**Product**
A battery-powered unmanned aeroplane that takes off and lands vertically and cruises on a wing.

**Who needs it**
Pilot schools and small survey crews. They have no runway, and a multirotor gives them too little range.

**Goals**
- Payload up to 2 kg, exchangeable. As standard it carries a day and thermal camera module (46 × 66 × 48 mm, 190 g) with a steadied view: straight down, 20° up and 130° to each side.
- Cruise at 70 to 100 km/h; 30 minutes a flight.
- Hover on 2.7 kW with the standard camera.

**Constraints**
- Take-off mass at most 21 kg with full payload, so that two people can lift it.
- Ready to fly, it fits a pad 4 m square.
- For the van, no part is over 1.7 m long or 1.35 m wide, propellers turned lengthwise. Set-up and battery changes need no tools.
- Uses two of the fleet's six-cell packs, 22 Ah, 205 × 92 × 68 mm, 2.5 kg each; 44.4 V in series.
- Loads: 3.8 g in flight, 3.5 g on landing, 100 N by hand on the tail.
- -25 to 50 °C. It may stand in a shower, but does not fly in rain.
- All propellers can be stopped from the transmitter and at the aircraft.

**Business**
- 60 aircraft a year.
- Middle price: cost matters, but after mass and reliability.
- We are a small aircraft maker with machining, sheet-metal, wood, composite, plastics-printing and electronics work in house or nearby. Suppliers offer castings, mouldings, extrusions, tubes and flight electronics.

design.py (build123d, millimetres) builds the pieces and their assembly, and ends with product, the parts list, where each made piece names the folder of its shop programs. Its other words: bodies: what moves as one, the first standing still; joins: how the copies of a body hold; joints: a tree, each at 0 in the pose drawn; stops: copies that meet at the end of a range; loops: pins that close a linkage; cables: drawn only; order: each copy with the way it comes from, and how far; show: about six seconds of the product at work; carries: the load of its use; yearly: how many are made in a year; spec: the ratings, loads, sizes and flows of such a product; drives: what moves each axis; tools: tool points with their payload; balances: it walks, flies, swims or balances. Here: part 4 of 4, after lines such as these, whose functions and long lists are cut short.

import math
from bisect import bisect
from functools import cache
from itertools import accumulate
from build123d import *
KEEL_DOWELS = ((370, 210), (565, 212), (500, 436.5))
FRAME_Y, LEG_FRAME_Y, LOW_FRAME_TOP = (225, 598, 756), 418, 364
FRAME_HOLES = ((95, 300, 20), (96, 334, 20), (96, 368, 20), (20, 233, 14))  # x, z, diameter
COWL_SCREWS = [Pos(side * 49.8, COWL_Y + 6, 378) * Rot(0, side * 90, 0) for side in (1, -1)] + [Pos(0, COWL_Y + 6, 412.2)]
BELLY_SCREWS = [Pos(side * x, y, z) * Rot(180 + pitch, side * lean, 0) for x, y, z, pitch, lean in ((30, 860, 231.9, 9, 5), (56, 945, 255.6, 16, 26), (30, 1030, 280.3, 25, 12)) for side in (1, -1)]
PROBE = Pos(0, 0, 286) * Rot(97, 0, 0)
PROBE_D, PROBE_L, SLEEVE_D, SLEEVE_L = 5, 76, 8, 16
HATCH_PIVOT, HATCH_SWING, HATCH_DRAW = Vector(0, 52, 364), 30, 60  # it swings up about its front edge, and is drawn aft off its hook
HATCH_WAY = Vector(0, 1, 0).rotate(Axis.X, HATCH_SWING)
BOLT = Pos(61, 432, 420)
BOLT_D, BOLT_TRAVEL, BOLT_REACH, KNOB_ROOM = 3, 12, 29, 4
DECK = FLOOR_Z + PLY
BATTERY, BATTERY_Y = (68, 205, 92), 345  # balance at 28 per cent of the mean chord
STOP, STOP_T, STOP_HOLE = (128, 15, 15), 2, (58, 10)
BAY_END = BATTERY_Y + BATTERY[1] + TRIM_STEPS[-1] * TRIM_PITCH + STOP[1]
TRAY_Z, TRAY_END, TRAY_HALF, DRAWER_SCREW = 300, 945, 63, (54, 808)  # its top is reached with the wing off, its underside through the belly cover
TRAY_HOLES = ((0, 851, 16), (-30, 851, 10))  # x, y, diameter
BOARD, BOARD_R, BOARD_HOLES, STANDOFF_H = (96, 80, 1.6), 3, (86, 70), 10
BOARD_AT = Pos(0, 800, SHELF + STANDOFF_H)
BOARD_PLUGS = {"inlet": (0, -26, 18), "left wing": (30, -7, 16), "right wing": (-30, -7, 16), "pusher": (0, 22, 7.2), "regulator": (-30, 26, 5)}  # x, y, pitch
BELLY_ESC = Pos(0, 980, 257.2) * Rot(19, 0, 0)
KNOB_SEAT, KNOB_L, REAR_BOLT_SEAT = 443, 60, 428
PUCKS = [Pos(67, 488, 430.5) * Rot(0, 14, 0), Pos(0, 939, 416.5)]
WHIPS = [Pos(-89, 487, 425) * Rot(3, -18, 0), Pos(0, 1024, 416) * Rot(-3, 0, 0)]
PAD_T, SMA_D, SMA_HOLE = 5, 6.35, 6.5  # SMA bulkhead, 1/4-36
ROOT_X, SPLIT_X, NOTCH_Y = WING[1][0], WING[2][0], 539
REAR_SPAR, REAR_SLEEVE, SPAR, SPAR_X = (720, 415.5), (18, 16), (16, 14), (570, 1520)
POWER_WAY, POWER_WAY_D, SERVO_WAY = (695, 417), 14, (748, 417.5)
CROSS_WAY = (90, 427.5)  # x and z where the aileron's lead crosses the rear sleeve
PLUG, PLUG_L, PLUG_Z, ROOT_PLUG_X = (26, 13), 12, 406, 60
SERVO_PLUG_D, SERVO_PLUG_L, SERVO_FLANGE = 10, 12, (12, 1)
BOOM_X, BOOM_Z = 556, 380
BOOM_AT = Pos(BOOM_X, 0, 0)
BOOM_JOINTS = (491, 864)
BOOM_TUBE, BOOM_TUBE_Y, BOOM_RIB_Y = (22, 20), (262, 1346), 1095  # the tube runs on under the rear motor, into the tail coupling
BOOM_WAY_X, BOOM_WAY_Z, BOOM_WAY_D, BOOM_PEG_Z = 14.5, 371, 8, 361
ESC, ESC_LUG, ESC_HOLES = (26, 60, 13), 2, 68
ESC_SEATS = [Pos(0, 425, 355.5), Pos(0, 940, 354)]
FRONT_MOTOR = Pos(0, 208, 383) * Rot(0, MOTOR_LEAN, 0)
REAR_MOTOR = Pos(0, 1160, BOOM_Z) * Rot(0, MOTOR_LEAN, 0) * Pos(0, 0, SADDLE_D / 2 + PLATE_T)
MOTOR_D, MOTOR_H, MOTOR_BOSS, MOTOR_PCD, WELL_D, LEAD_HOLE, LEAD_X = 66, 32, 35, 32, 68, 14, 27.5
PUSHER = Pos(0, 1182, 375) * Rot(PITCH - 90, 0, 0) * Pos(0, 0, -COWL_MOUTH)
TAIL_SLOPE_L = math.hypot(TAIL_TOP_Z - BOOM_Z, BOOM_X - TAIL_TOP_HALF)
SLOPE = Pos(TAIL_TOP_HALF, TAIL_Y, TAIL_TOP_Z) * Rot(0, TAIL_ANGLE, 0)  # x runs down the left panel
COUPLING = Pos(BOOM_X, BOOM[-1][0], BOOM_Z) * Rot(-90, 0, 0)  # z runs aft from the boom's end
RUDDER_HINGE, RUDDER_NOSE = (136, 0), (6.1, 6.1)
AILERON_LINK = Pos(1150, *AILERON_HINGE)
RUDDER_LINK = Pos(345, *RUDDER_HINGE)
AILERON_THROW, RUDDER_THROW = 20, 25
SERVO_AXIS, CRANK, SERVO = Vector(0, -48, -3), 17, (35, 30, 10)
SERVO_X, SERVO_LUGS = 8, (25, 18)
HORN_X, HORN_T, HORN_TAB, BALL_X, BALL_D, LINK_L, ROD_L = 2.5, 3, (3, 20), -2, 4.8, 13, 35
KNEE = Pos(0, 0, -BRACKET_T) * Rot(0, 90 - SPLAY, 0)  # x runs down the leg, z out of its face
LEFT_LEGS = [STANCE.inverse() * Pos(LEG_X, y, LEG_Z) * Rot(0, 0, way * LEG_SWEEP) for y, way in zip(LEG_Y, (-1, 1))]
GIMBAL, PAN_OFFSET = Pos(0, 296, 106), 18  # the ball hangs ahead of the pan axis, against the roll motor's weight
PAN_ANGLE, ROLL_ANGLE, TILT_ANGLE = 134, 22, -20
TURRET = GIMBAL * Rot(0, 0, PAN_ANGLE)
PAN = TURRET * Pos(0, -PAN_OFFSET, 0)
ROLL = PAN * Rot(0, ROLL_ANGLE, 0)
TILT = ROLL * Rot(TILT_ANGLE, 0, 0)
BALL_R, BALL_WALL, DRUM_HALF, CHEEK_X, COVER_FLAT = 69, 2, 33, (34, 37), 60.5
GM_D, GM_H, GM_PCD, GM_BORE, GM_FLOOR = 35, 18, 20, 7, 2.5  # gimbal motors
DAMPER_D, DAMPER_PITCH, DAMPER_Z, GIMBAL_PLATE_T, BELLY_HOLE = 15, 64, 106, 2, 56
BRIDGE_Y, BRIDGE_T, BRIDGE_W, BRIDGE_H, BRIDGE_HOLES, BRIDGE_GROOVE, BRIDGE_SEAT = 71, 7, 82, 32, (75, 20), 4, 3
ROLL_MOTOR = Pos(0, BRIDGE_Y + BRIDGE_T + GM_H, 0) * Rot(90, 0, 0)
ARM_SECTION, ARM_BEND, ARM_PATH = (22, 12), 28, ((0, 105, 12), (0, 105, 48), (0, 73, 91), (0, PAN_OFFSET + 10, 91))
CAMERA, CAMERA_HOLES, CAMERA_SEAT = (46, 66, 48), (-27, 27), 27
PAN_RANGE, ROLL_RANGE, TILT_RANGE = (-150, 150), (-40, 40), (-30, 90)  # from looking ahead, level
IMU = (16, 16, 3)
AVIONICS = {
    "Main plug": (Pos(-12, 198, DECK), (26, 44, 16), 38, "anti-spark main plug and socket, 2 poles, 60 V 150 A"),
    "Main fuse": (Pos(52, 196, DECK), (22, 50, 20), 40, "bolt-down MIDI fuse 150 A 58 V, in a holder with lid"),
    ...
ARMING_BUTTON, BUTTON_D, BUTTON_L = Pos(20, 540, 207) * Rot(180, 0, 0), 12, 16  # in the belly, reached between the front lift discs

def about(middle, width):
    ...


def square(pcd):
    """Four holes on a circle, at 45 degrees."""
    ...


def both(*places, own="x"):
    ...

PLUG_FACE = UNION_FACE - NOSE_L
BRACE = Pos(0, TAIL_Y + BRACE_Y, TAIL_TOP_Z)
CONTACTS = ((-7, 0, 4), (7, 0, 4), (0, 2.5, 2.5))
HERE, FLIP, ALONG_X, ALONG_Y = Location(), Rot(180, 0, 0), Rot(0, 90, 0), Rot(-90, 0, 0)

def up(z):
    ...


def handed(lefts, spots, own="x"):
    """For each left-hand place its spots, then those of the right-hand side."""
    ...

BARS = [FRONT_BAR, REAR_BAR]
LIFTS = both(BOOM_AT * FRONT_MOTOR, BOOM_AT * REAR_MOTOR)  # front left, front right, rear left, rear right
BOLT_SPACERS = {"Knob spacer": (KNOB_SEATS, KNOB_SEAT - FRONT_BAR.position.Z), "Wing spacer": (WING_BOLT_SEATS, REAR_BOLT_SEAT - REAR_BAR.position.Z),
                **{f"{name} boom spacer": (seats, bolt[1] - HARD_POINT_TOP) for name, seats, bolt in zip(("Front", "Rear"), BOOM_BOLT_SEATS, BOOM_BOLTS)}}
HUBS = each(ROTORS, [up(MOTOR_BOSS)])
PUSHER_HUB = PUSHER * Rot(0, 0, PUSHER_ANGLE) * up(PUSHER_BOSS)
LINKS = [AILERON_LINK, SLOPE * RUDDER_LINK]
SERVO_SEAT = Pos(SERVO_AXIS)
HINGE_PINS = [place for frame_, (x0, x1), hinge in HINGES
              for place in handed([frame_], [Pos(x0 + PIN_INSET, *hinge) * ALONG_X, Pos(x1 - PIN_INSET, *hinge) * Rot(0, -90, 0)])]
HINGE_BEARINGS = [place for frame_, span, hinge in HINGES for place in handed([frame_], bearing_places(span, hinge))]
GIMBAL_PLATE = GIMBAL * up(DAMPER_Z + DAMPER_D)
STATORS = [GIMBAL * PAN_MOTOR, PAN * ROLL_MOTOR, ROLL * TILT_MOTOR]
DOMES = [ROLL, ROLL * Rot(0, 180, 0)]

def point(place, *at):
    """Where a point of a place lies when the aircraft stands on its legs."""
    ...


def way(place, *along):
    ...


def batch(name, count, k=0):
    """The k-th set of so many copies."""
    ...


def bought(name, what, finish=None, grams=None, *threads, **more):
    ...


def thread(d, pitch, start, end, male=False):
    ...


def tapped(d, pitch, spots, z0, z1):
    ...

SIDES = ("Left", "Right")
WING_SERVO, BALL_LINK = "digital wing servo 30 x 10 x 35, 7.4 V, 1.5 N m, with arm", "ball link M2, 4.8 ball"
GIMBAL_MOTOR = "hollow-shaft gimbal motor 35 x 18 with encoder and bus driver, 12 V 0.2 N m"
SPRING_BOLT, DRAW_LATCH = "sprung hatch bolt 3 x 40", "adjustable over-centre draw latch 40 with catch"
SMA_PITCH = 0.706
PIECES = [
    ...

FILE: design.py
    bought("Servo arm", WING_SERVO, "aluminium", 2, thread(2, 0.4, (HORN_X - HORN_T / 2, 0, -CRANK), (HORN_X + HORN_T / 2, 0, -CRANK))),
    bought("Link ball", BALL_LINK, "brass", 0.3),
    bought("Link socket", BALL_LINK, "black plastic", 0.3, thread(2, 0.4, (LINK_L, 0, 0), (5, 0, 0))),
    bought("Gimbal stator", GIMBAL_MOTOR, "black paint", 32, *tapped(2.5, 0.45, square(GM_PCD), 0, 5)),
    bought("Gimbal rotor", GIMBAL_MOTOR, "black paint", 22, *tapped(2.5, 0.45, square(GM_PCD), GM_H, GM_H - 5)),
    bought("Thermal camera", "thermal and daylight camera module 640 x 512, 12 V 3 W", "black plastic", 190,
           *(thread(3, 0.5, (CAMERA[0] / 2, y, 0), (CAMERA[0] / 2 - 6, y, 0)) for y in CAMERA_HOLES)),
    bought("Window", "zinc sulphide window 46 x 2", "clear", 13, material="glass"),
    bought("Damper", "camera damper 15 x 15 with M4 stud and M4 socket", "black rubber", 7, thread(4, 0.7, (0, 0, 0), (0, 0, 4)),
           thread(4, 0.7, (0, 0, DAMPER_D + 10), (0, 0, DAMPER_D), True)),
    bought("Wing knob", "wing screw M5 x 60, steel with a nylon head and locking patch", "white plastic", 11, thread(5, 0.8, (0, 0, -KNOB_L), (0, 0, 25 - KNOB_L), True), material="steel C45"),
    bought("Thumb screw", "knurled thumb screw M4 x 10, with long collar and locking patch, head 10", "stainless steel", 7, thread(4, 0.7, (0, 0, -10), (0, 0, 0), True)),
    bought("Wing latch", DRAW_LATCH, "stainless steel", 7), bought("Latch catch", DRAW_LATCH, "stainless steel", 2),
    bought("Bolt case", SPRING_BOLT, "black plastic", 4), bought("Hatch bolt", SPRING_BOLT, "stainless steel", 3),
    bought("Battery", "lithium-polymer pack 6S 22.2 V 22000 mAh 25 C, with protection board, thermistor and sockets", "#2b3f66 plastic", 2500),
    bought("Battery strap", "hook-and-loop strap 20 x 550", "black fabric", 9, material="fabric", flexible=True),
    bought("Stand strap", "hook-and-loop strap 15 x 150", "black fabric", 2, material="fabric", flexible=True),
    bought("Pack spacer", "self-adhesive foam sheet 205 x 92 x 3", "dark grey foam", 3, material="foam"),
    bought("Foam pad", "self-adhesive damping foam 46 x 76 x 6", "dark grey foam", 3, material="foam"),
    bought("Standoff", "brass pillar M3 x 10, tapped through", "brass", 1.7, thread(3, 0.5, (0, 0, 0), (0, 0, STANDOFF_H))),
    bought("Arming button", "lit arming push button 12, 5 V", "black plastic", 5), bought("Cable bush", "nylon cable bush 8 x 5.5", "black plastic", 0.1, material="PA6"),
    bought("Cable liner", "nylon sleeve 6.9 x 6 x 3", "black plastic", 0.03, material="PA6"),
    bought("Power plug", "keyed blind-mate panel plug 26 x 13, floating insert, side-entry leads, 2 x 80 A and 12 x 3 A", "black plastic", 12),
    bought("Power socket", "keyed blind-mate panel socket 26 x 13, with lead-ins, 2 x 80 A and 12 x 3 A", "black plastic", 12),
    bought("Servo plug", "concentric spring-contact plug 10, flanged, 3 x 5 A", "black plastic", 2),
    bought("Servo socket", "concentric ring-contact socket 10, flanged, 3 x 5 A", "black plastic", 2),
    bought("Camera gyro", "gimbal inertial sensor, three-axis gyro and accelerometer, on the motors' bus", "dark grey plastic", 2),
    bought("Pitot probe", "pitot-static tube 5 x 100", "white paint", 6),
    bought("Satellite antenna", "GNSS receiver with patch antenna and compass, 5 V", "#3a3638 plastic", 30),
    bought("Antenna socket", "SMA bulkhead socket, 1/4-36", "brass", 3, thread(SMA_D, SMA_PITCH, (0, 0, 8), (0, 0, -PAD_T), True)),
    bought("Antenna nut", "SMA panel nut, 1/4-36", "brass", 0.5, thread(SMA_D, SMA_PITCH, (0, 0, 0), (0, 0, 2))),
    *(bought(name, f"whip antenna {band}, SMA", "black rubber", 18, thread(SMA_D, SMA_PITCH, (0, 0, 2), (0, 0, 8.5))) for name, band in (("Data whip", "900 MHz"), ("Video whip", "2.4 GHz")))]

# Bodies, joints and drives
ROTOR_NAMES = ("front left rotor", "front right rotor", "rear left rotor", "rear right rotor")
PROPELLERS = ("Clockwise propeller-1", "Anticlockwise propeller-1", "Anticlockwise propeller-2", "Clockwise propeller-2")
SURFACES = ("Left aileron", "Right aileron", "Left ruddervator", "Right ruddervator")
PANELS = ("Left aileron panel-1", "Right aileron panel-1", "Left tail panel-1", "Right tail panel-1")
KITS = both(*LINKS)  # on the right, x is counted the other way
bodies, joints, loops, drives = {"airframe": []}, [], [], []


def hinge(name, on, place, axis, *members, at=(0, 0, 0), **more):
    bodies[name] = list(members)
    joints.append({"name": name, "type": "hinge", "on": on, "moves": name, "at": point(place, *at), "axis": way(place, *axis), **more})


def drive(joint, fixed, moving, rated, peak, speed):
    drives.append({"joint": joint, "by": [fixed, moving], "rated": rated, "peak": peak, "speed": speed})


for k, name in enumerate(ROTOR_NAMES):
    hinge(name, "airframe", HUBS[k], (0, 0, 1 if PROPELLERS[k].startswith("Anti") else -1), f"Lift bell-{k + 1}", PROPELLERS[k], f"Propeller clamp-{k + 1}", *batch("Clamp screw", 2, k))
    drive(name, f"Lift stator-{k + 1}", f"Lift bell-{k + 1}", 1.2, 2.1, 37800)
hinge("pusher", "airframe", PUSHER_HUB, (0, 0, -1), "Pusher bell-1", "Pusher propeller-1", "Propeller washer-1", "Propeller nut-1")
drive("pusher", "Pusher stator-1", "Pusher bell-1", 1.3, 2.5, 40800)  # 23 A rated, 45 A peak; the propeller takes 0.95 N m in the cruise and 2.3 N m at full speed
for k, surface in enumerate(SURFACES):
    name, throw, ball_x = surface.lower(), (AILERON_THROW, RUDDER_THROW)[k // 2], BALL_X * (-1) ** k
    (arm_ball, horn_ball), (arm_screw, horn_screw) = batch("Link ball", 2, k), batch("Link screw", 2, k)
    hinge(f"{name} servo", "airframe", KITS[k], (1, 0, 0), f"Servo arm-{k + 1}", arm_ball, arm_screw, at=SERVO_AXIS, range=[-throw, throw])
    hinge(f"{name} rod", f"{name} servo", KITS[k], (1, 0, 0), f"Push rod-{k + 1}", *batch("Link socket", 2, k), *batch("Rod nut", 2, k), at=SERVO_AXIS + (ball_x, 0, -CRANK))
    hinge(name, "airframe", KITS[k], (1, 0, 0), f"{surface}-1", f"Horn-{k + 1}", *batch("Hinge pin", 2, k), horn_ball, horn_screw)
    loops.append({"between": [f"{name} rod", name], "at": point(KITS[k], ball_x, 0, -CRANK), "axis": way(KITS[k], 1, 0, 0)})
    drive(f"{name} servo", f"Servo case-{k + 1}", f"Servo arm-{k + 1}", 1, 1.5, 400)
hinge("pan", "airframe", TURRET, (0, 0, 1), "Gimbal rotor-1", "Pan arm-1", *batch("Rotor screw", 4), *batch("Barrel cap", 2), *batch("Cap screw", 4), "Gimbal stator-2",
      *batch("Stator screw", 4, 1), at=(0, 0, DAMPER_Z), range=[a - PAN_ANGLE for a in PAN_RANGE])
hinge("roll", "pan", ROLL, (0, 1, 0), "Gimbal rotor-2", "Roll bridge-1", "Cable liner-1", "Roll stop-1", *batch("Bridge screw", 4), *batch("Yoke screw", 4), "Motor cheek-1", "Idle cheek-1",
      *batch("Dome", 2), *batch("Dome screw", 10), "Bearing outer ring-1", "Gimbal stator-3", *batch("Stator screw", 4, 2), at=(0, ROLL_MOTOR.position.Y - GM_H / 2, 0), range=[a - ROLL_ANGLE for a in ROLL_RANGE])
hinge("tilt", "roll", TILT, (1, 0, 0), "Gimbal rotor-3", *batch("Rotor screw", 4, 1), "Motor drum-1", "Idle drum-1", *batch("Drum screw", 3), "Trunnion-1", "Bearing inner ring-1",
      "Thermal camera-1", "Camera gyro-1", *batch("Camera screw", 2), "Window-1", range=[a - TILT_ANGLE for a in TILT_RANGE])
for k, name in enumerate(("pan", "roll", "tilt")):
    drive(name, f"Gimbal stator-{k + 1}", f"Gimbal rotor-{k + 1}", 0.1, 0.2, 120)
bodies |= {"hatch": ["Hatch-1", *batch("Bolt case", 2)], "left bolt": ["Hatch bolt-1"], "right bolt": ["Hatch bolt-2"]}
joints += [{"name": "hatch", "type": "turn-slide", "on": "airframe", "moves": "hatch", "at": point(HERE, *HATCH_PIVOT), "axis": way(HERE, *HATCH_WAY), "about": way(HERE, 1, 0, 0),
            "range": {"turn": [0, HATCH_SWING], "slide": [0, HATCH_DRAW]}, "comes_out": True, "holds_by": "hand",
            "after": {"left bolt": BOLT_TRAVEL, "right bolt": BOLT_TRAVEL, "hatch.turn": HATCH_SWING}},
           *({"name": name, "type": "slide", "on": "hatch", "moves": name, "at": point(place), "axis": way(place, 0, -1, 0), "range": [0, BOLT_TRAVEL],
              "holds_by": [f"Hatch bolt-{k + 1}", f"Bolt case-{k + 1}"]} for k, (name, place) in enumerate(zip(("left bolt", "right bolt"), both(BOLT))))]


def panel_dowels(k):
    """At the inner and the outer end of the panel that carries control surface k."""
    return [f"Dowel-{len(KEEL_DOWELS) + 2 * k + i}" for i in (1, 2)]


# Each copy, and what it is bonded to with epoxy
BAY, HUNG = [f"{side} battery bay-1" for side in SIDES], ("Regulator-1", "Data radio-1", "Video radio-1")

BONDS = {
    "Nose frame-1": ["Nose-1", *BAY], "Main frame-1": [*BAY, "Wing bay-1", "Wing bar-1"], "Rear frame-1": ["Wing bay-1", "Rear fuselage-1", "Wing bar-2"],
    "Left battery bay-1": ["Right battery bay-1", "Satellite antenna-1", "Arming button-1"], "Nose-1": BAY, "Leg frame-1": BAY, "Leg bar-1": BAY,
    **dict.fromkeys(batch("Dowel", 3), BAY), "Wing bay-1": [*BAY, "Rear fuselage-1"],
    "Rear fuselage-1": ["Leg bar-2", "Satellite antenna-2"], "Probe sleeve-1": ["Nose-1", "Pitot probe-1"], "Cowl-1": batch("Mount spacer", 4, 2), "Hatch-1": batch("Bolt case", 2),
    "Battery floor-1": ["Nose frame-1", "Leg frame-1", "Main frame-1", "Rear frame-1", "Main fuse-1", "Main plug-1", "Current sensor-1", "Airspeed sensor-1", "Receiver-1", "Foam pad-1"],
    "Foam pad-1": ["Flight controller-1"], "Pack spacer-1": ["Battery-1"], "Avionics tray-1": list(HUNG), "Tail top-1": ["Tail brace-1"],
    "Wing middle-1": ["Main sleeve-1", "Rear sleeve-1", *batch("Knob spacer", 2), *batch("Wing spacer", 2)], "Gimbal plate-1": ["Gimbal controller-1", "Cable bush-1"],
    "Roll bridge-1": ["Cable liner-1", "Roll stop-1"], "Idle cheek-1": ["Bearing outer ring-1"], "Trunnion-1": ["Idle drum-1", "Bearing inner ring-1"], "Window-1": ["Motor drum-1"],
    "Thermal camera-1": ["Camera gyro-1"]}
for k, side in enumerate(SIDES):
    n, (root_dowel, tip_dowel), (top_dowel, pod_dowel) = k + 1, panel_dowels(k), panel_dowels(k + 2)
    BONDS |= {
        f"{side} inner panel-1": ["Wing middle-1", f"{side} boom panel-1", "Main sleeve-1", "Rear sleeve-1"],
        f"{side} boom panel-1": ["Main sleeve-1", "Rear sleeve-1", f"Servo socket-{n}", f"Front boom spacer-{n}", f"Rear boom spacer-{n}"],
        f"{side} wing root-1": [f"Wing joiner-{n}", f"Wing spar-{n}", f"Servo plug-{n}", root_dowel],
        f"{side} aileron panel-1": [f"{side} wing root-1", f"{side} wing tip-1", f"Wing spar-{n}", root_dowel, tip_dowel], f"{side} wing tip-1": [f"Wing spar-{n}", tip_dowel],
        f"{side} aileron-1": [f"Horn-{n}", *batch("Hinge pin", 2, k)], f"{side} ruddervator-1": [f"Horn-{n + 2}", *batch("Hinge pin", 2, k + 2)],
        f"Boom tube-{n}": [f"{side} front boom-1", f"{side} pylon-1", f"{side} rear boom-1", *batch("Hard point", 2, k), *batch("Motor saddle", 2, k), f"Coupling spigot-{n}"],
        f"{side} pylon-1": [f"{side} front boom-1", f"{side} rear boom-1", *batch("Hard point", 2, k)],
        f"{side} front boom-1": batch("Mount spacer", 4, k), f"{side} rear boom-1": [*batch("Motor saddle", 2, k), f"Coupling spigot-{n}"], f"Coupling spigot-{n}": [f"Servo socket-{n + 2}"],
        f"Coupling sleeve-{n}": [f"Tail tube-{n}", f"Servo plug-{n + 2}"], f"{side} tail root-1": [f"Tail tube-{n}", f"Tail spar-{n}", pod_dowel],
        f"{side} tail panel-1": [f"{side} tail root-1", "Tail top-1", f"Tail spar-{n}", top_dowel, pod_dowel], f"Tail spar-{n}": ["Tail top-1"], top_dowel: ["Tail top-1"]}
joins = [[a, b, "glue"] for a, others in BONDS.items() for b in others] + [[strap, pack, "tie"] for strap in batch("Battery strap", 2) for pack in (*batch("Battery", 2), "Battery floor-1")]
joins += [[f"Stand strap-{n}", held, "tie"] for n in (1, 2) for held in (f"Tail stand-{n}", f"Tail tube-{n}")]

# Order of assembly
UP, DOWN, FORE, AFT, PLUS_X, MINUS_X = (0, 0, 1), (0, 0, -1), (0, -1, 0), (0, 1, 0), (1, 0, 0), (-1, 0, 0)


def put(names, side=None, travel=30, place=HERE):
    """A step; side is the way it comes from, in the axes of place."""
    return {"put": [names] if isinstance(names, str) else list(names), **({"from": way(place, *side), "travel": travel} if side else {})}


def lead(names, *moves, place=HERE):
    """A step by several straight moves, from its place outward."""
    return {**put(names), "path": [[round(Vector(*move).length * v, 2) for v in way(place, *move)] for move in moves]}


def group(name, *steps):
    return {"group": name, "steps": list(steps)}


def control_groups(k):
    """A control surface with its pins and bearings, its servo and its push rod are built aside."""
    name, kit = SURFACES[k].lower(), KITS[k]
    ends = zip((SERVO_AXIS, -SERVO_AXIS), *(batch(part, 2, k) for part in ("Rod nut", "Link socket", "Link ball")))
    pins = [put(f"Hinge {part}-{i + 1}", DOWN, 15, HINGE_PINS[i]) for i in (2 * k, 2 * k + 1) for part in ("pin", "bearing")]
    return [group(name, put(f"{SURFACES[k]}-1"), put(f"Horn-{k + 1}", DOWN, 20, kit), *pins),
            group(f"{name} servo", put(f"Servo cover-{k + 1}"), put([f"Servo case-{k + 1}", f"Servo arm-{k + 1}"], UP, 30, kit), put(batch("Servo screw", 2, k), UP, 15, kit)),
            group(f"{name} rod", put(f"Push rod-{k + 1}"), *(put(parts, end, 15, kit) for end, nut, *link in ends for parts in (nut, link)))]


def control_steps(k):
    """They are screwed to the panel once it is bonded and cured."""
    name, kit, inboard = SURFACES[k].lower(), KITS[k], (-(-1) ** k, 0, 0)
    return [lead(f"@{name}", (0, 3.7, 0), (0, 0, -30), place=kit), put(batch("Hinge screw", 2, k), DOWN, 15, kit), put(f"@{name} servo", DOWN, 30, kit),
            put(batch("Cover screw", 4, k), DOWN, 15, kit), put(f"@{name} rod", inboard, 10, kit), put(batch("Link screw", 2, k), inboard, 12, kit)]


def coupling_screws(k, pair):
    return [put(screw, side, 10, both(COUPLING)[k]) for screw, side in zip(batch("Coupling screw", 2, 2 * k + pair), (PLUS_X, MINUS_X))]


def mount_steps(k, place):
    return [put(batch(name, 4, k), DOWN, 50, place) for name in ("Mount washer", "Mount screw")]


def boom_steps(k):
    side, n, front, rear = SIDES[k], k + 1, LIFTS[k], LIFTS[k + 2]
    motors = [group(f"lift motor {m + 1}", put(f"Motor plate-{m + 1}"), put([f"Lift stator-{m + 1}", f"Lift bell-{m + 1}"], UP, 30, LIFTS[m]),
                    put(batch("Motor screw", 4, m), DOWN, 20, LIFTS[m])) for m in (k, k + 2)]
    controllers = [put(names, DOWN) for m in (k, k + 2) for names in (f"Speed controller-{m + 1}", batch("Controller screw", 2, m))]
    return [*motors, group(f"{side} rear boom", put(f"{side} rear boom-1"), put(batch("Motor saddle", 2, k), UP, 50, rear)),
            group(f"{side} boom", put(f"{side} pylon-1"), put(batch("Hard point", 2, k), UP, 60), put(f"Boom tube-{n}", FORE, 870),
                  put(f"Power socket-{n + 2}", UP), put(batch("Socket screw", 2, k + 2), UP), put(f"{side} front boom-1", FORE, 240), put(f"@{side} rear boom", AFT, 500),
                  put(f"Coupling spigot-{n}", AFT, 40), *coupling_screws(k, 0), put(f"Servo socket-{n + 2}", AFT),
                  put(batch("Mount spacer", 4, k), UP, 30, front), put(f"@lift motor {n}", UP, 30, front), *mount_steps(k, front),
                  put(f"@lift motor {n + 2}", UP, 30, rear), put(batch("Saddle screw", 4, k), DOWN, 50, rear), *controllers),
            put(f"@{side} boom", DOWN, 60), put([f"Bolt washer-{n + 2}", f"Bolt washer-{n + 4}"], UP), put([f"Front boom bolt-{n}", f"Rear boom bolt-{n}"], UP, 40),
            put(f"{side} fairing-1", UP), put(batch("Fairing screw", 4, k), UP)]


def tail_steps(k):
    side, n, slope, outboard, (inner, outer) = SIDES[k], k + 1, both(SLOPE)[k], ((-1) ** k, 0, 0), panel_dowels(k + 2)
    return [put([f"Tail spar-{n}", inner], outboard, 100, slope), put(PANELS[k + 2], outboard, 440, slope), put(outer, outboard, 10, slope),
            put(f"{side} tail root-1", outboard, 60, slope), put(f"@{side} tail tube", FORE, 80), *control_steps(k + 2)]


def wing_steps(k):
    side, n, outboard = SIDES[k], k + 1, ((-1) ** k, 0, 0)
    inboard, (inner, outer) = (-outboard[0], 0, 0), panel_dowels(k)
    return [group(f"{side} wing", put(f"Wing spar-{n}"), put(f"{side} wing root-1", inboard, 450), put(f"Wing joiner-{n}", inboard, 330), put(f"Servo plug-{n}", inboard),
                  put(inner, outboard, 10), put(PANELS[k], outboard, 570), put(outer, outboard, 10), put(f"{side} wing tip-1", outboard, 190), *control_steps(k)),
            put(f"@{side} wing", outboard, 220), put(f"Latch catch-{n}", UP), put(batch("Catch screw", 2, k), UP),
            lead(f"Wing latch-{n}", (2.5 * inboard[0], 0, 0), (0, 0, 30)), put(batch("Latch screw", 2, k), UP)]


def leg_steps(k):
    bracket, knee = both(*LEFT_LEGS, own="y")[k], handed(LEFT_LEGS, [KNEE], "y")[k]
    return [put(f"Leg bracket-{k + 1}", DOWN, 30, bracket), put(batch("Bracket screw", 2, k), DOWN, 20, bracket), put(f"Leg-{k + 1}", (1, 0, 0), 50, knee),
            put([f"Leg screw-{k + 1}", f"Thumb screw-{k + 1}"], UP, 20, knee)]


def antenna_steps(k, out):
    return [lead(f"Antenna socket-{k + 1}", tuple(-20 * Plane(WHIPS[k]).z_dir), out), put(f"Antenna nut-{k + 1}", UP, 15, WHIPS[k])]


order = [
    put(BAY[0]), put(batch("Dowel", 3), MINUS_X, 10), put("Leg frame-1", MINUS_X, 140), put("Leg bar-1", MINUS_X, 90), put(BAY[1], MINUS_X, 140), *antenna_steps(0, (90, -320, -80)),
    group("gimbal mount", put("Gimbal plate-1"), put(batch("Damper", 4), DOWN), put(batch("Damper nut", 4), UP), put(["Gimbal controller-1", "Cable bush-1", "Pan stop-1"], UP)),
    put("@gimbal mount", UP, 260), put([*batch("Damper screw", 4), "Arming button-1"], DOWN),
    *(group(name, put(f"{name}-1"), put(f"Wing bar-{k + 1}", AFT, 20, BARS[k]), put(batch("Bar washer", 2, k), FORE, 20, BARS[k]), put(batch("Bar screw", 2, k), FORE, 25, BARS[k]))
      for k, name in enumerate(("Main frame", "Rear frame"))),
    put("@Main frame", AFT), put("Nose frame-1", FORE),
    group("floor", put("Battery floor-1"), put([*batch("Battery stop", 2), "Main fuse-1", "Main plug-1", "Current sensor-1", "Airspeed sensor-1", "Receiver-1", "Foam pad-1"], UP),
          put(["Flight controller-1", *batch("Stop screw", 4)], UP), put(batch("Stop washer", 4), DOWN), put(batch("Stop nut", 4), DOWN)),
    lead("@floor", (0, 0, 8), (0, -560, 0)),
    group("nose", put("Nose-1"), put("Probe sleeve-1", UP, 30, PROBE), put("Pitot probe-1", UP, 40, PROBE)), put("@nose", FORE, 80),
    group("wing bay", put("Wing bay-1"), put(batch("Power socket", 2), UP), put(batch("Socket screw", 4), UP)), put("@wing bay", AFT, 180), put("@Rear frame", AFT),
    group("tray", put("Avionics tray-1"), put(batch("Standoff", 4), UP), put(batch("Board screw", 4), DOWN), put("Power board-1", UP), put(batch("Board screw", 4, 1), UP)),
    group("rear fuselage", put("Rear fuselage-1"), lead("Leg bar-2", (0, 0, 30), (0, -80, 0)), *antenna_steps(1, (0, -300, -40)),
          lead("@tray", (0, -6, 0), (0, 0, 4), (0, -200, 0)), put(batch("Drawer screw", 2), UP)),
    put("@rear fuselage", AFT), put(HUNG, DOWN, 80),
    group("belly cover", put("Belly cover-1"), put("Speed controller-5", DOWN, 30, BELLY_ESC), put(batch("Controller screw", 2, 4), DOWN, 15, BELLY_ESC)),
    put("@belly cover", DOWN, 50), *(put(f"Belly screw-{k + 1}", UP, 15, place) for k, place in enumerate(BELLY_SCREWS)),
    group("bridge", put("Roll bridge-1"), put(["Cable liner-1", "Roll stop-1"], AFT, 10, ROLL)),
    group("idle drum", put("Idle drum-1"), put("Trunnion-1", PLUS_X, 50, TILT)),
    group("idle cheek", put("Idle cheek-1"), put(["Bearing outer ring-1", "Bearing inner ring-1"], PLUS_X, 15, ROLL)),
    group("camera", put("Thermal camera-1"), put("Camera gyro-1", UP, 10, TILT)),
    group("ball", put("Motor drum-1"), put(["Gimbal stator-3", "Gimbal rotor-3"], PLUS_X, 20, TILT), put(batch("Rotor screw", 4, 1), MINUS_X, 50, TILT),
          put("@camera", MINUS_X, 40, TILT), put("Window-1", MINUS_X, 40, TILT), put(batch("Camera screw", 2), PLUS_X, 20, TILT), put("@idle drum", MINUS_X, 40, TILT),
          put(batch("Drum screw", 3), MINUS_X, 50, TILT), put("Motor cheek-1", PLUS_X, 30, ROLL), put(batch("Stator screw", 4, 2), PLUS_X, 15, ROLL), put("@idle cheek", MINUS_X, 15, ROLL)),
    group("gimbal", put("Pan arm-1"), put(["Gimbal stator-1", "Gimbal rotor-1"], UP), put(batch("Rotor screw", 4), DOWN), put("Barrel cap-1", DOWN, 10), put(batch("Cap screw", 2), DOWN, 10),
          put(["Gimbal stator-2", "Gimbal rotor-2"], FORE, 30, PAN), put(batch("Stator screw", 4, 1), AFT, 20, PAN), put("Barrel cap-2", AFT, 10, PAN),
          put(batch("Cap screw", 2, 1), AFT, 10, PAN), put("@bridge", FORE, 20, ROLL), put(batch("Bridge screw", 4), FORE, 20, ROLL),
          put("@ball", FORE, 20, ROLL), put(batch("Yoke screw", 4), AFT, 25, ROLL),
          *(step for k, dome in enumerate(DOMES) for step in (put(f"Dome-{k + 1}", PLUS_X, 25, dome), put(batch("Dome screw", 5, k), PLUS_X, 20, dome)))),
    put("@gimbal", DOWN), put(batch("Stator screw", 4), UP),  # the whole gimbal comes off by these four, through the hatch
    *(step for k in range(4) for step in leg_steps(k)),
    group("pusher motor", put("Firewall-1"), put(["Pusher stator-1", "Pusher bell-1"], UP, 30, PUSHER), put(batch("Pusher screw", 4), DOWN, 20, PUSHER)),
    group("cowl", put("Cowl-1"), put(batch("Mount spacer", 4, 2), UP, 40, PUSHER), put("@pusher motor", UP, 40, PUSHER), *mount_steps(2, PUSHER)),
    put("@cowl", AFT), *(put(f"Cowl screw-{k + 1}", UP, 15, place) for k, place in enumerate(COWL_SCREWS)),
    group("centre wing", put("Wing middle-1"), put(["Main sleeve-1", "Rear sleeve-1"], PLUS_X, 750),
          *(put(f"{side} {name} panel-1", outboard, 470) for name in ("inner", "boom") for side, outboard in zip(SIDES, (PLUS_X, MINUS_X))),
          put([copy for name in BOLT_SPACERS for copy in batch(name, 2)], UP, 60), put(batch("Power plug", 4), DOWN), put(batch("Plug screw", 8), DOWN),
          put("Servo socket-1", PLUS_X), put("Servo socket-2", MINUS_X)),
    put("@centre wing", UP, 60), put(batch("Bolt washer", 2), UP), put([*batch("Wing knob", 2), *batch("Wing bolt", 2)], UP, 70),
    *boom_steps(0), *boom_steps(1),
    *(step for k in range(4) for step in control_groups(k)),
    *(group(f"{side} tail tube", put(f"Coupling sleeve-{k + 1}"), put(f"Servo plug-{k + 3}", FORE), put(f"Nut ring-{k + 1}", AFT, 50), put(f"Union nut-{k + 1}", AFT, 70),
            put(f"Tail tube-{k + 1}", AFT, 50), *coupling_screws(k, 1)) for k, side in enumerate(SIDES)),
    group("tail", put("Tail top-1"), put("Tail brace-1", DOWN, 80), *tail_steps(0), *tail_steps(1)), put("@tail", AFT),
    put(batch("Tail stand", 2), DOWN), {**put(batch("Stand strap", 2)), "in_place": "threaded"},
    *wing_steps(0), *wing_steps(1),
    put(batch("Satellite antenna", 2), UP), put("Data whip-1", UP, 15, WHIPS[0]), put("Video whip-1", UP, 15, WHIPS[1]),
    group("left pack", put("Battery-1"), put("Pack spacer-1", MINUS_X)),
    *(lead(pack, (0, 0, STOP[2] + 1), (0, -100, 0), (0, 0, 230)) for pack in ("@left pack", "Battery-2")), {**put(batch("Battery strap", 2)), "in_place": "threaded"},
    *(lead([f"Bolt case-{n}", f"Hatch bolt-{n}"], (0, -15, 0), (0, 0, 50)) for n in (1, 2)),  # the hatch is bonded to its bolts while these sit in their keepers
    {**put("Hatch-1", HATCH_WAY, HATCH_DRAW), "turn": {"at": point(HERE, *HATCH_PIVOT), "axis": way(HERE, *PLUS_X), "angle": HATCH_SWING}},
    *(put(name, UP, 25, LIFTS[k]) for k in range(4) for name in (PROPELLERS[k], f"Propeller clamp-{k + 1}", batch("Clamp screw", 2, k))),
    *(put(name, UP, 35, PUSHER) for name in ("Pusher propeller-1", "Propeller washer-1", "Propeller nut-1"))]

# Cables
# 44.4 V, two packs in series: 60 A in the hover, limited to 145 A peak. The 150 A fuse, main plug, current sensor and the board's inlet lie in one 8 AWG pair.
#   Board's 85 A terminals to each wing root: 10 AWG pair, 65 A peak; on through the blind-mate plugs to the boom; a 14 AWG pair to each 80 A controller, 32 A peak.
#   Each lift controller to its motor: three 14 AWG leads, 23 A rated, 40 A peak.
#   Board to the pusher's 80 A controller, whose limit is set to 45 A: 12 AWG pair, and three 12 AWG leads to the motor, 23 A rated, 45 A peak.
#   Board's fused outlet to the regulator: 18 AWG pair, 4 A.
# 7.4 V 10 A, regulator: a 16 AWG pair to the flight controller's servo rail; from there a three-core 22 AWG lead to each of the four servos, 2 A each at stall.
#   Up to each wing root two such leads and two controllers' signals share one sleeve.
# 5 V 5 A, regulator: a 20 AWG pair of its own to the flight controller, and from its ports both satellite receivers, airspeed and current sensor, receiver, data radio and arming button.
# 12 V 5 A, regulator: a 20 AWG pair to the video radio and one to the gimbal controller; from there one pair through the hollow shafts feeds the three motors' drivers, the camera and its gyro.
# The gimbal controller takes its commands from the flight controller.
# Leads unplug at each unit. Those plugs, and the bus and video cores that run with the pair inside the gimbal, are not drawn
# Stop: the arming button and the receiver's motor cut block all five controllers; the main plug takes the supply away. No axis has a brake.
AWG = {8: 6, 10: 5, 12: 4.5, 14: 3.5, 16: 3, 18: 2.4, 20: 1.8, 22: 1.3}  # over the insulation
RED, BLACK, GREY = "red rubber", "black rubber", "grey rubber"
POLES = ((1, RED), (-1, BLACK))
cables = []


def cable(d, finish, *corners, on=None, radii=None):
    """Straight runs between corners on the datum, rounded to four diameters where there is room; on: the body of each corner."""
    corners, on, radii = [Vector(c) for c in corners], on or ["airframe"] * len(corners), radii or [4 * d] * len(corners)
    runs = [(b - a).normalized() for a, b in zip(corners, corners[1:])]
    wants = [0, *(r * math.tan(math.radians(u.get_angle(v) / 2)) for u, v, r in zip(runs, runs[1:], radii[1:])), 0]
    fits = [min(1, 0.98 * (b - a).length / (p + q + 1e-9)) for a, b, p, q in zip(corners, corners[1:], wants, wants[1:])]
    through = [(on[0], corners[0], runs[0])]
    for k in range(1, len(runs)):
        cut = wants[k] * min(fits[k - 1:k + 1])
        through += [(on[k], corners[k] - runs[k - 1] * cut, runs[k - 1]), (on[k], corners[k] + runs[k] * cut, runs[k])][:1 + (cut > 0.3)]
    through.append((on[-1], corners[-1], runs[-1]))
    cables.append({"d": d, "finish": finish, "through": [[name, point(HERE, *at), way(HERE, *along)] for name, at, along in through]})


def via(place, *corners):
    return [(place * Pos(*c)).position for c in corners]


def twice(d, finish, *corners):
    """The same cable on the left and on the right."""
    for hand in (1, -1):
        cable(d, finish, *((hand * x, y, z) for x, y, z in corners))


def cores(d, finishes, across, *corners, **more):
    """Cores that lie side by side in the direction across."""
    for k, finish in enumerate(finishes):
        shift = Vector(across) * d * (k - (len(finishes) - 1) / 2)
        cable(d, finish, *(Vector(c) + shift for c in corners), **more)


def servo_lead(across, *corners):
    """Signal, plus and minus, on the left and on the right."""
    for hand in (1, -1):
        side = [(hand * x, y, z) for x, y, z in (across, *corners)]
        cores(AWG[22], (GREY, RED, BLACK), *side, radii=[12] * len(corners))


def phases(d, *corners):
    """The corners of a motor's three leads, which lie in a triangle round the given line."""
    corners = [Vector(c) for c in corners]
    runs = [(b - a).normalized() for a, b in zip(corners, corners[1:])]
    for k in range(3):
        line = [corners[0] + Vector(1, 0, 0).cross(runs[0]).normalized().rotate(Axis((0, 0, 0), runs[0]), 120 * k) * (d / math.sqrt(3))]
        for corner, u, v in zip(corners[1:], runs, runs[1:] + runs[-1:]):
            line.append(line[-1] + u * ((corner - line[-1]).dot(u + v) / u.dot(u + v)))
        yield line


def port(name, x, y, top):
    """A lead that rises to the height top from a module's lid; x and y in half sizes from its middle."""
    place, size, *_ = AVIONICS[name]
    at = (place * Pos(x * size[0] / 2, y * size[1] / 2, size[2])).position
    return [at, Vector(at.X, at.Y, top)]


def end_port(name, x, along, reach=14):
    """A lead that leaves a module's front (along is -1) or rear end; x in millimetres from its middle."""
    place, size, *_ = AVIONICS[name]
    at = (place * up(size[2] / 2)).position + Vector(x, along * size[1] / 2, 0)
    return [at, at + Vector(0, along * reach, 0)]


def under_tray(name, x):
    """From a module that hangs under the tray, forward through the rear frame's lower window."""
    at, ahead = end_port(name, x, -1)
    return [at, ahead, Vector(at.X, DRAWER_SCREW[1] + 10, TRAY_Z - 18), Vector(at.X, FRAME_Y[2] + 30, TRAY_Z - 18)]


def down_through_tray(k, x, top, level):
    hole_x, y, _ = TRAY_HOLES[k]
    return [(hole_x + x, y, top), (hole_x + x, y, level)]


def pad(name, pole, top):
    """The same from a contact on the board."""
    x, y, pitch = BOARD_PLUGS[name]
    at = (BOARD_AT * Pos(x + pole * pitch / 2, y, BOARD[2])).position
    return [at, Vector(at.X, at.Y, top)]


def through_frame(k, hand=1, dz=0.0):
    """Straight aft through one of the main frame's side holes, to the end of the packs."""
    x, z, _ = FRAME_HOLES[k]
    return [(hand * x, FRAME_Y[1] - 30, z + dz), (hand * x, BAY_END - 15, z + dz)]


def to_gimbal(shift):
    """From the end of the packs forward along the left side, and under the floor to the gimbal controller."""
    x, z, _ = FRAME_HOLES[0]
    at = end_port("Gimbal controller", 2 * shift, 1)[0]
    return [*through_frame(0, 1, shift)[::-1], (x, 392 - shift, z + shift), (x - 7, 386 - shift, at.Z), (at.X, 380 - shift, at.Z), at]


def down_boom(along, hand, x, dz):
    """From the boom's socket round the tube, under a hard point and through the joint of a pod."""
    y, joint, level = POWER_WAY[0], BOOM_JOINTS[along > 0], BOOM_WAY_Z + dz
    return via(BOOM_AT, *((hand * (x + 6.4), y + along * reach, PLUG_Z - 8.5) for reach in (PLUG[1] / 2, 24)), (hand * 15.5, y + along * (38 - dz), 389), (hand * 15.5, y + along * (54 - dz), 366),
               (hand * (x + 5), y + along * 68, 358.5), (hand * (x + 5), y + along * 108, 358.5), (hand * BOOM_WAY_X, joint - along * 22, level), (hand * BOOM_WAY_X, joint + along * 9, level))


FC, ESC_END, WING_RUN = "Flight controller", ESC[1] / 2, (ROOT_PLUG_X + PLUG[0] / 2, BOOM_X - PLUG[0] / 2)
cable(AWG[8], BLACK, (22, BATTERY_Y, 325), (22, BATTERY_Y - 45, 325), (-22, BATTERY_Y - 45, 325), (-22, BATTERY_Y, 325))
for pole, finish in POLES:
    inlet = port("Main plug", pole / 2, 0.6, 300)
    if pole > 0:
        cable(AWG[8], finish, (AVIONICS["Main fuse"][0].position.X, BATTERY_Y, 300), *port("Main fuse", 0, 0.7, 300)[::-1])
        cable(AWG[8], finish, *port("Main fuse", 0, -0.7, 310), *port("Main plug", 1 / 2, 0.6, 310)[::-1])
    else:
        cable(AWG[8], finish, (-52, BATTERY_Y, 300), (-52, BATTERY_Y - 45, 300), (inlet[1].X, 250, 300), *inlet[::-1])
    cable(AWG[8], finish, *port("Main plug", pole / 2, -0.4 + 0.2 * pole, 300), *port("Current sensor", pole / 2, -0.6 + 0.2 * pole, 300)[::-1])
    cable(AWG[8], finish, *port("Current sensor", pole / 2, 0.6, 300 + 4 * pole), (-95, 262, 300 + 4 * pole), *through_frame(0, -1, 4 * pole), (9 * pole, 730, 343 + 4 * pole),
          *pad("inlet", pole, 343 + 4 * pole)[::-1])
    cable(AWG[12], finish, *pad("pusher", pole, 345), *down_through_tray(0, 3.6 * pole, 345, 268), (3.6 * pole, 905, 268), *via(BELLY_ESC, (5 * pole, -ESC_END, 10)))
    supply = end_port("Regulator", 5 + 2 * pole, -1)[0]
    cable(AWG[18], finish, *pad("regulator", pole, 332), *down_through_tray(1, 2 * pole, 332, supply.Z - 3), supply - Vector(0, 0, 3))
    cable(AWG[16], finish, *under_tray("Regulator", -11 + 1.6 * pole), *end_port(FC, -19 + 1.6 * pole, 1)[::-1])
    cable(AWG[20], finish, *under_tray("Regulator", -4 + pole), *end_port(FC, -12 + pole, 1)[::-1])
    cable(AWG[20], finish, *under_tray("Regulator", 12 + pole), (70, 745 + pole, 281 + pole), (95, 680, 295 + pole), *to_gimbal(pole - 5))
    cable(AWG[20], finish, *end_port("Regulator", pole, 1, 11 - pole), *end_port("Video radio", -pole, 1, 11 - pole)[::-1])
    for hand, wing in ((1, "left wing"), (-1, "right wing")):
        root = (hand * ROOT_PLUG_X + CONTACTS[1][0] * pole, POWER_WAY[0])
        cable(AWG[10], finish, *pad(wing, pole, 360), (root[0], 740, 360), (*root, 360), (*root, PLUG_Z - PLUG_L))
    twice(AWG[10], finish, *((x, POWER_WAY[0] + 2.6 * pole, POWER_WAY[1] - 3.5) for x in WING_RUN))
    for along, seat in zip((-1, 1), ESC_SEATS):
        twice(AWG[14], finish, *down_boom(along, -1, 2 - 2 * pole, 1.9 * pole), *via(BOOM_AT * seat, (-11, -along * ESC_END, 9 + 1.9 * pole)))
for line in phases(AWG[12], *via(BELLY_ESC, (0, ESC_END, 10.6), (0, ESC_END + 20, 12)), (0, 1100, 369), *via(PUSHER, (0, 0, -25), (0, 0, 0))):
    cable(AWG[12], BLACK, *line)
MOTOR_RUNS = (((-BOOM_WAY_X, 340, BOOM_WAY_Z), (-BOOM_WAY_X, 250, BOOM_WAY_Z), (-24, 232, BOOM_WAY_Z)), ((-BOOM_WAY_X, 1000, 373), (-BOOM_WAY_X, 1060, 375), (-16.5, 1086, 378), (-16.5, 1108, 378), (-24, 1128, BOOM_Z)))
for seat, motor, along, run, drop in zip(ESC_SEATS, (FRONT_MOTOR, REAR_MOTOR), (-1, 1), MOTOR_RUNS, (14, 18)):
    for line in phases(AWG[14], *via(BOOM_AT * seat, (-9.5, along * ESC_END, 9.5)), *via(BOOM_AT, *run), *via(BOOM_AT * motor, (-LEAD_X, 0, -drop), (-LEAD_X, 0, 0))):
        twice(AWG[14], BLACK, *line)
    twice(1.5, GREY, *down_boom(along, 1, 0, -2), *via(BOOM_AT * seat, (11, -along * ESC_END, 9)))
twice(5, GREY, *port(FC, 0.7, -0.3, 310), (ROOT_PLUG_X, POWER_WAY[0], 350), (ROOT_PLUG_X, POWER_WAY[0], PLUG_Z - PLUG_L))
twice(2.4, GREY, *((x, POWER_WAY[0] - 4.3, POWER_WAY[1]) for x in WING_RUN))  # both controllers' signals
servo_lead(AFT, *((x, *POWER_WAY) for x in WING_RUN))  # to the ruddervator
servo_lead(UP, *((x, POWER_WAY[0] + 5, POWER_WAY[1]) for x in (WING_RUN[0], CROSS_WAY[0] - 5)), *((CROSS_WAY[0], y, CROSS_WAY[1]) for y in about(REAR_SPAR[0], 18)),
           (100, *SERVO_WAY), (115, *SERVO_WAY), (SPLIT_X - SERVO_PLUG_L, *SERVO_WAY))
servo_lead(UP, (SPLIT_X + SERVO_PLUG_L, *SERVO_WAY), (AILERON_LINK.position.X - 12, *SERVO_WAY), *via(AILERON_LINK * SERVO_SEAT, (1, -12, 2), (SERVO_X, -12, 2)))
servo_lead(UP, *down_boom(-1, 1, 4, 1.5), *via(BOOM_AT, (BOOM_WAY_X, BOOM_TUBE_Y[0] - 15, BOOM_WAY_Z + 1.5), (0, BOOM_TUBE_Y[0] - 15, BOOM_Z)),  # into the boom tube's front end
           *via(COUPLING, (0, 0, PLUG_FACE - SERVO_PLUG_L)))
servo_lead(Plane(SLOPE).z_dir, *via(COUPLING, (0, 0, PLUG_FACE + SERVO_PLUG_L)), *via(SLOPE, (TAIL_SLOPE_L, RUDDER_HINGE[0] + SERVO_AXIS.Y, 0)), *via(SLOPE * RUDDER_LINK * SERVO_SEAT, (SERVO_X + SERVO[0], 0, -SERVO_AXIS.Z)))
cable(3, GREY, *port("Receiver", 0, 0.6, 295), *port(FC, -0.7, 0.3, 295)[::-1])
cable(3, GREY, *under_tray("Data radio", 11), *end_port(FC, 6, 1)[::-1])
cable(3, GREY, *under_tray("Video radio", -10), *end_port(FC, 19, 1)[::-1])
cable(1.5, GREY, *via(BELLY_ESC, (11, -ESC_END, 9)), (13, 925, 262), *end_port(FC, 13, 1)[::-1])
cable(3, BLACK, *via(PUCKS[0], (0, 0, 0), (0, 0, -35)), *through_frame(2), *port(FC, 0.6, -0.8, 310)[::-1])
cable(3, BLACK, *via(PUCKS[1], (0, 0, 0), (0, 0, -42)), (28, 750, 372), *port(FC, 0.7, 0.8, 330)[::-1])
cable(2.5, BLACK, *via(WHIPS[0], (0, 0, -PAD_T - 8), (0, 0, -45)), *through_frame(2, -1), (-90, 690, 290), (-40, 745, 284), *under_tray("Data radio", -11)[::-1])
cable(2.5, BLACK, *via(WHIPS[1], (0, 0, -PAD_T - 8), (0, 0, -50)), *end_port("Video radio", 9, 1, 45)[::-1])
for pole in (1, -1):  # pitot and static hoses
    cable(2.4, "white rubber", *via(PROBE, (1.3 * pole, 0, -SLEEVE_L - 10), (1.3 * pole, 0, -60)), *port("Airspeed sensor", pole / 3, -0.6, 285)[::-1])
for k, start in enumerate((port("Airspeed sensor", 0, 0.6, 334), port("Current sensor", 0, 0.1, 338))):
    cable(3, GREY, *start, (96, 262, start[1].Z), *through_frame(1, 1, start[1].Z - FRAME_HOLES[1][1]), *port(FC, 0.3 - 0.3 * k, -0.8, 300)[::-1])
cable(3, GREY, *via(ARMING_BUTTON, (0, 0, -BUTTON_L), (0, 0, -26)), *through_frame(3), (66, 690, 240), (66, 700, 292), *port(FC, 0.8, 0.2, 292)[::-1])
cable(3, BLACK, *port(FC, 0.8, -0.55, 305), *to_gimbal(5))
cable(2.5, BLACK, *under_tray("Video radio", 8), (50, 745, 284), (92, 685, 300), *to_gimbal(0))
# The gimbal's bundle runs from motor to motor and twists on each axis
pan_tap, roll_tap, tilt_tap = (via(stator, (0, 1.5, 1))[0] for stator in STATORS)
cores(0.8, (RED, BLACK), PLUS_X, *via(GIMBAL_PLATE, (0, 20, 9), (0, 0, 9)), pan_tap, radii=[5] * 3)
cores(0.8, (RED, BLACK), Plane(PAN).x_dir, pan_tap, *via(PAN, (0, PAN_OFFSET, ARM_PATH[2][2]), *ARM_PATH[2:0:-1], (0, ARM_PATH[0][1], 0)), roll_tap,
      on=["airframe"] + ["pan"] * 5, radii=[0, 6, ARM_BEND, ARM_BEND, 6, 0])
cores(0.8, (RED, BLACK), Plane(ROLL).z_dir, roll_tap, *via(ROLL, (0, BRIDGE_Y + 2.8, 0), (BRIDGE_HOLES[0] / 2, BRIDGE_Y + 2.8, 0), (39, 42, 0), (56, 24, 0), (56, 0, 0)), tilt_tap,
      on=["pan"] + ["roll"] * 6, radii=[5] * 7)
cores(0.8, (RED, BLACK), Plane(ROLL).z_dir, tilt_tap, *via(TILT, (DRUM_HALF, 0, 0), (CAMERA[0] / 2, 0, 0)), on=["roll", "tilt", "tilt"])
GYRO_Z = (CAMERA[2] + IMU[2]) / 2
cable(1, GREY, *via(TILT, (IMU[0] / 2, 0, GYRO_Z), (CAMERA[0] / 2 + 3, 0, GYRO_Z), (CAMERA[0] / 2 + 3, -1.5, 0), (DRUM_HALF, -1.5, 0)), via(STATORS[2], (0, -1.5, 1))[0], on=["tilt"] * 4 + ["roll"])

show = [
    {"move": {"pan": -PAN_ANGLE, "roll": -ROLL_ANGLE, "tilt": -TILT_ANGLE}, "seconds": 1.2},
    {"move": {"left aileron servo": 20, "right aileron servo": -20, "left ruddervator servo": 25, "right ruddervator servo": 25}, "seconds": 0.6},
    {"move": {"left aileron servo": -20, "right aileron servo": 20, "left ruddervator servo": -25, "right ruddervator servo": -25}, "seconds": 0.6},
    {"move": {**dict.fromkeys(ROTOR_NAMES, 1440), **{f"{name.lower()} servo": 0 for name in SURFACES}}, "seconds": 1.6, "steady": True},
    {"move": {**dict.fromkeys(ROTOR_NAMES, 2520), "pusher": 1800, "pan": -200, "tilt": 80}, "seconds": 2, "steady": True}]

product = {
    "name": "CZ-33 twin-boom VTOL aircraft", "yearly": 60, "pieces": {name: entry for piece in PIECES for name, entry in piece.items()},
    "bodies": bodies, "joins": joins, "joints": joints, "loops": loops, "drives": drives, "cables": cables, "order": order, "show": show, "balances": True,
    "stops": [{"joint": name, "at": at, "between": [f"Hatch bolt-{k + 1}", f"Bolt case-{k + 1}"]} for k, name in enumerate(("left bolt", "right bolt")) for at in (0, BOLT_TRAVEL)]
    + [{"joint": "hatch.turn", "at": 0, "between": ["Hatch-1", BAY[0]]}, {"joint": "hatch.slide", "at": 0, "between": ["Hatch-1", "Nose-1"]}],
    # The damped plate is the payload mount: it carries this 0.8 kg gimbal, or any other payload of up to 2 kg in its place
    "tools": [{"on": "Gimbal plate-1", "at": point(GIMBAL), "payload_kg": 2}],
    "carries": [{"on": ["Gimbal plate-1"], "newtons": 20}],
    "spec": {"size": [3300, None, None], "grams": 17300, "volts": 44.4, "watts": 2700,
             "loads": [{"on": "Battery floor-1", "newtons": 190, "way": DOWN, "at": point(HERE, 0, LEG_FRAME_Y, DECK)},  # the packs and the payload at 3.8 g
                       {"on": "Gimbal plate-1", "newtons": 75, "way": DOWN, "at": point(GIMBAL_PLATE)},
                       *({"on": f"Motor plate-{k + 1}", "newtons": 78, "way": UP, "at": point(LIFTS[k])} for k in (0, 2)),  # a rotor's full thrust
                       {"on": "Wing spar-1", "newtons": 160, "way": UP, "at": point(HERE, 1070, *REAR_SPAR)},  # an outer wing's lift at 3.8 g, less its weight
                       {"on": "Tail brace-1", "newtons": 100, "way": DOWN, "at": point(BRACE)}]}}
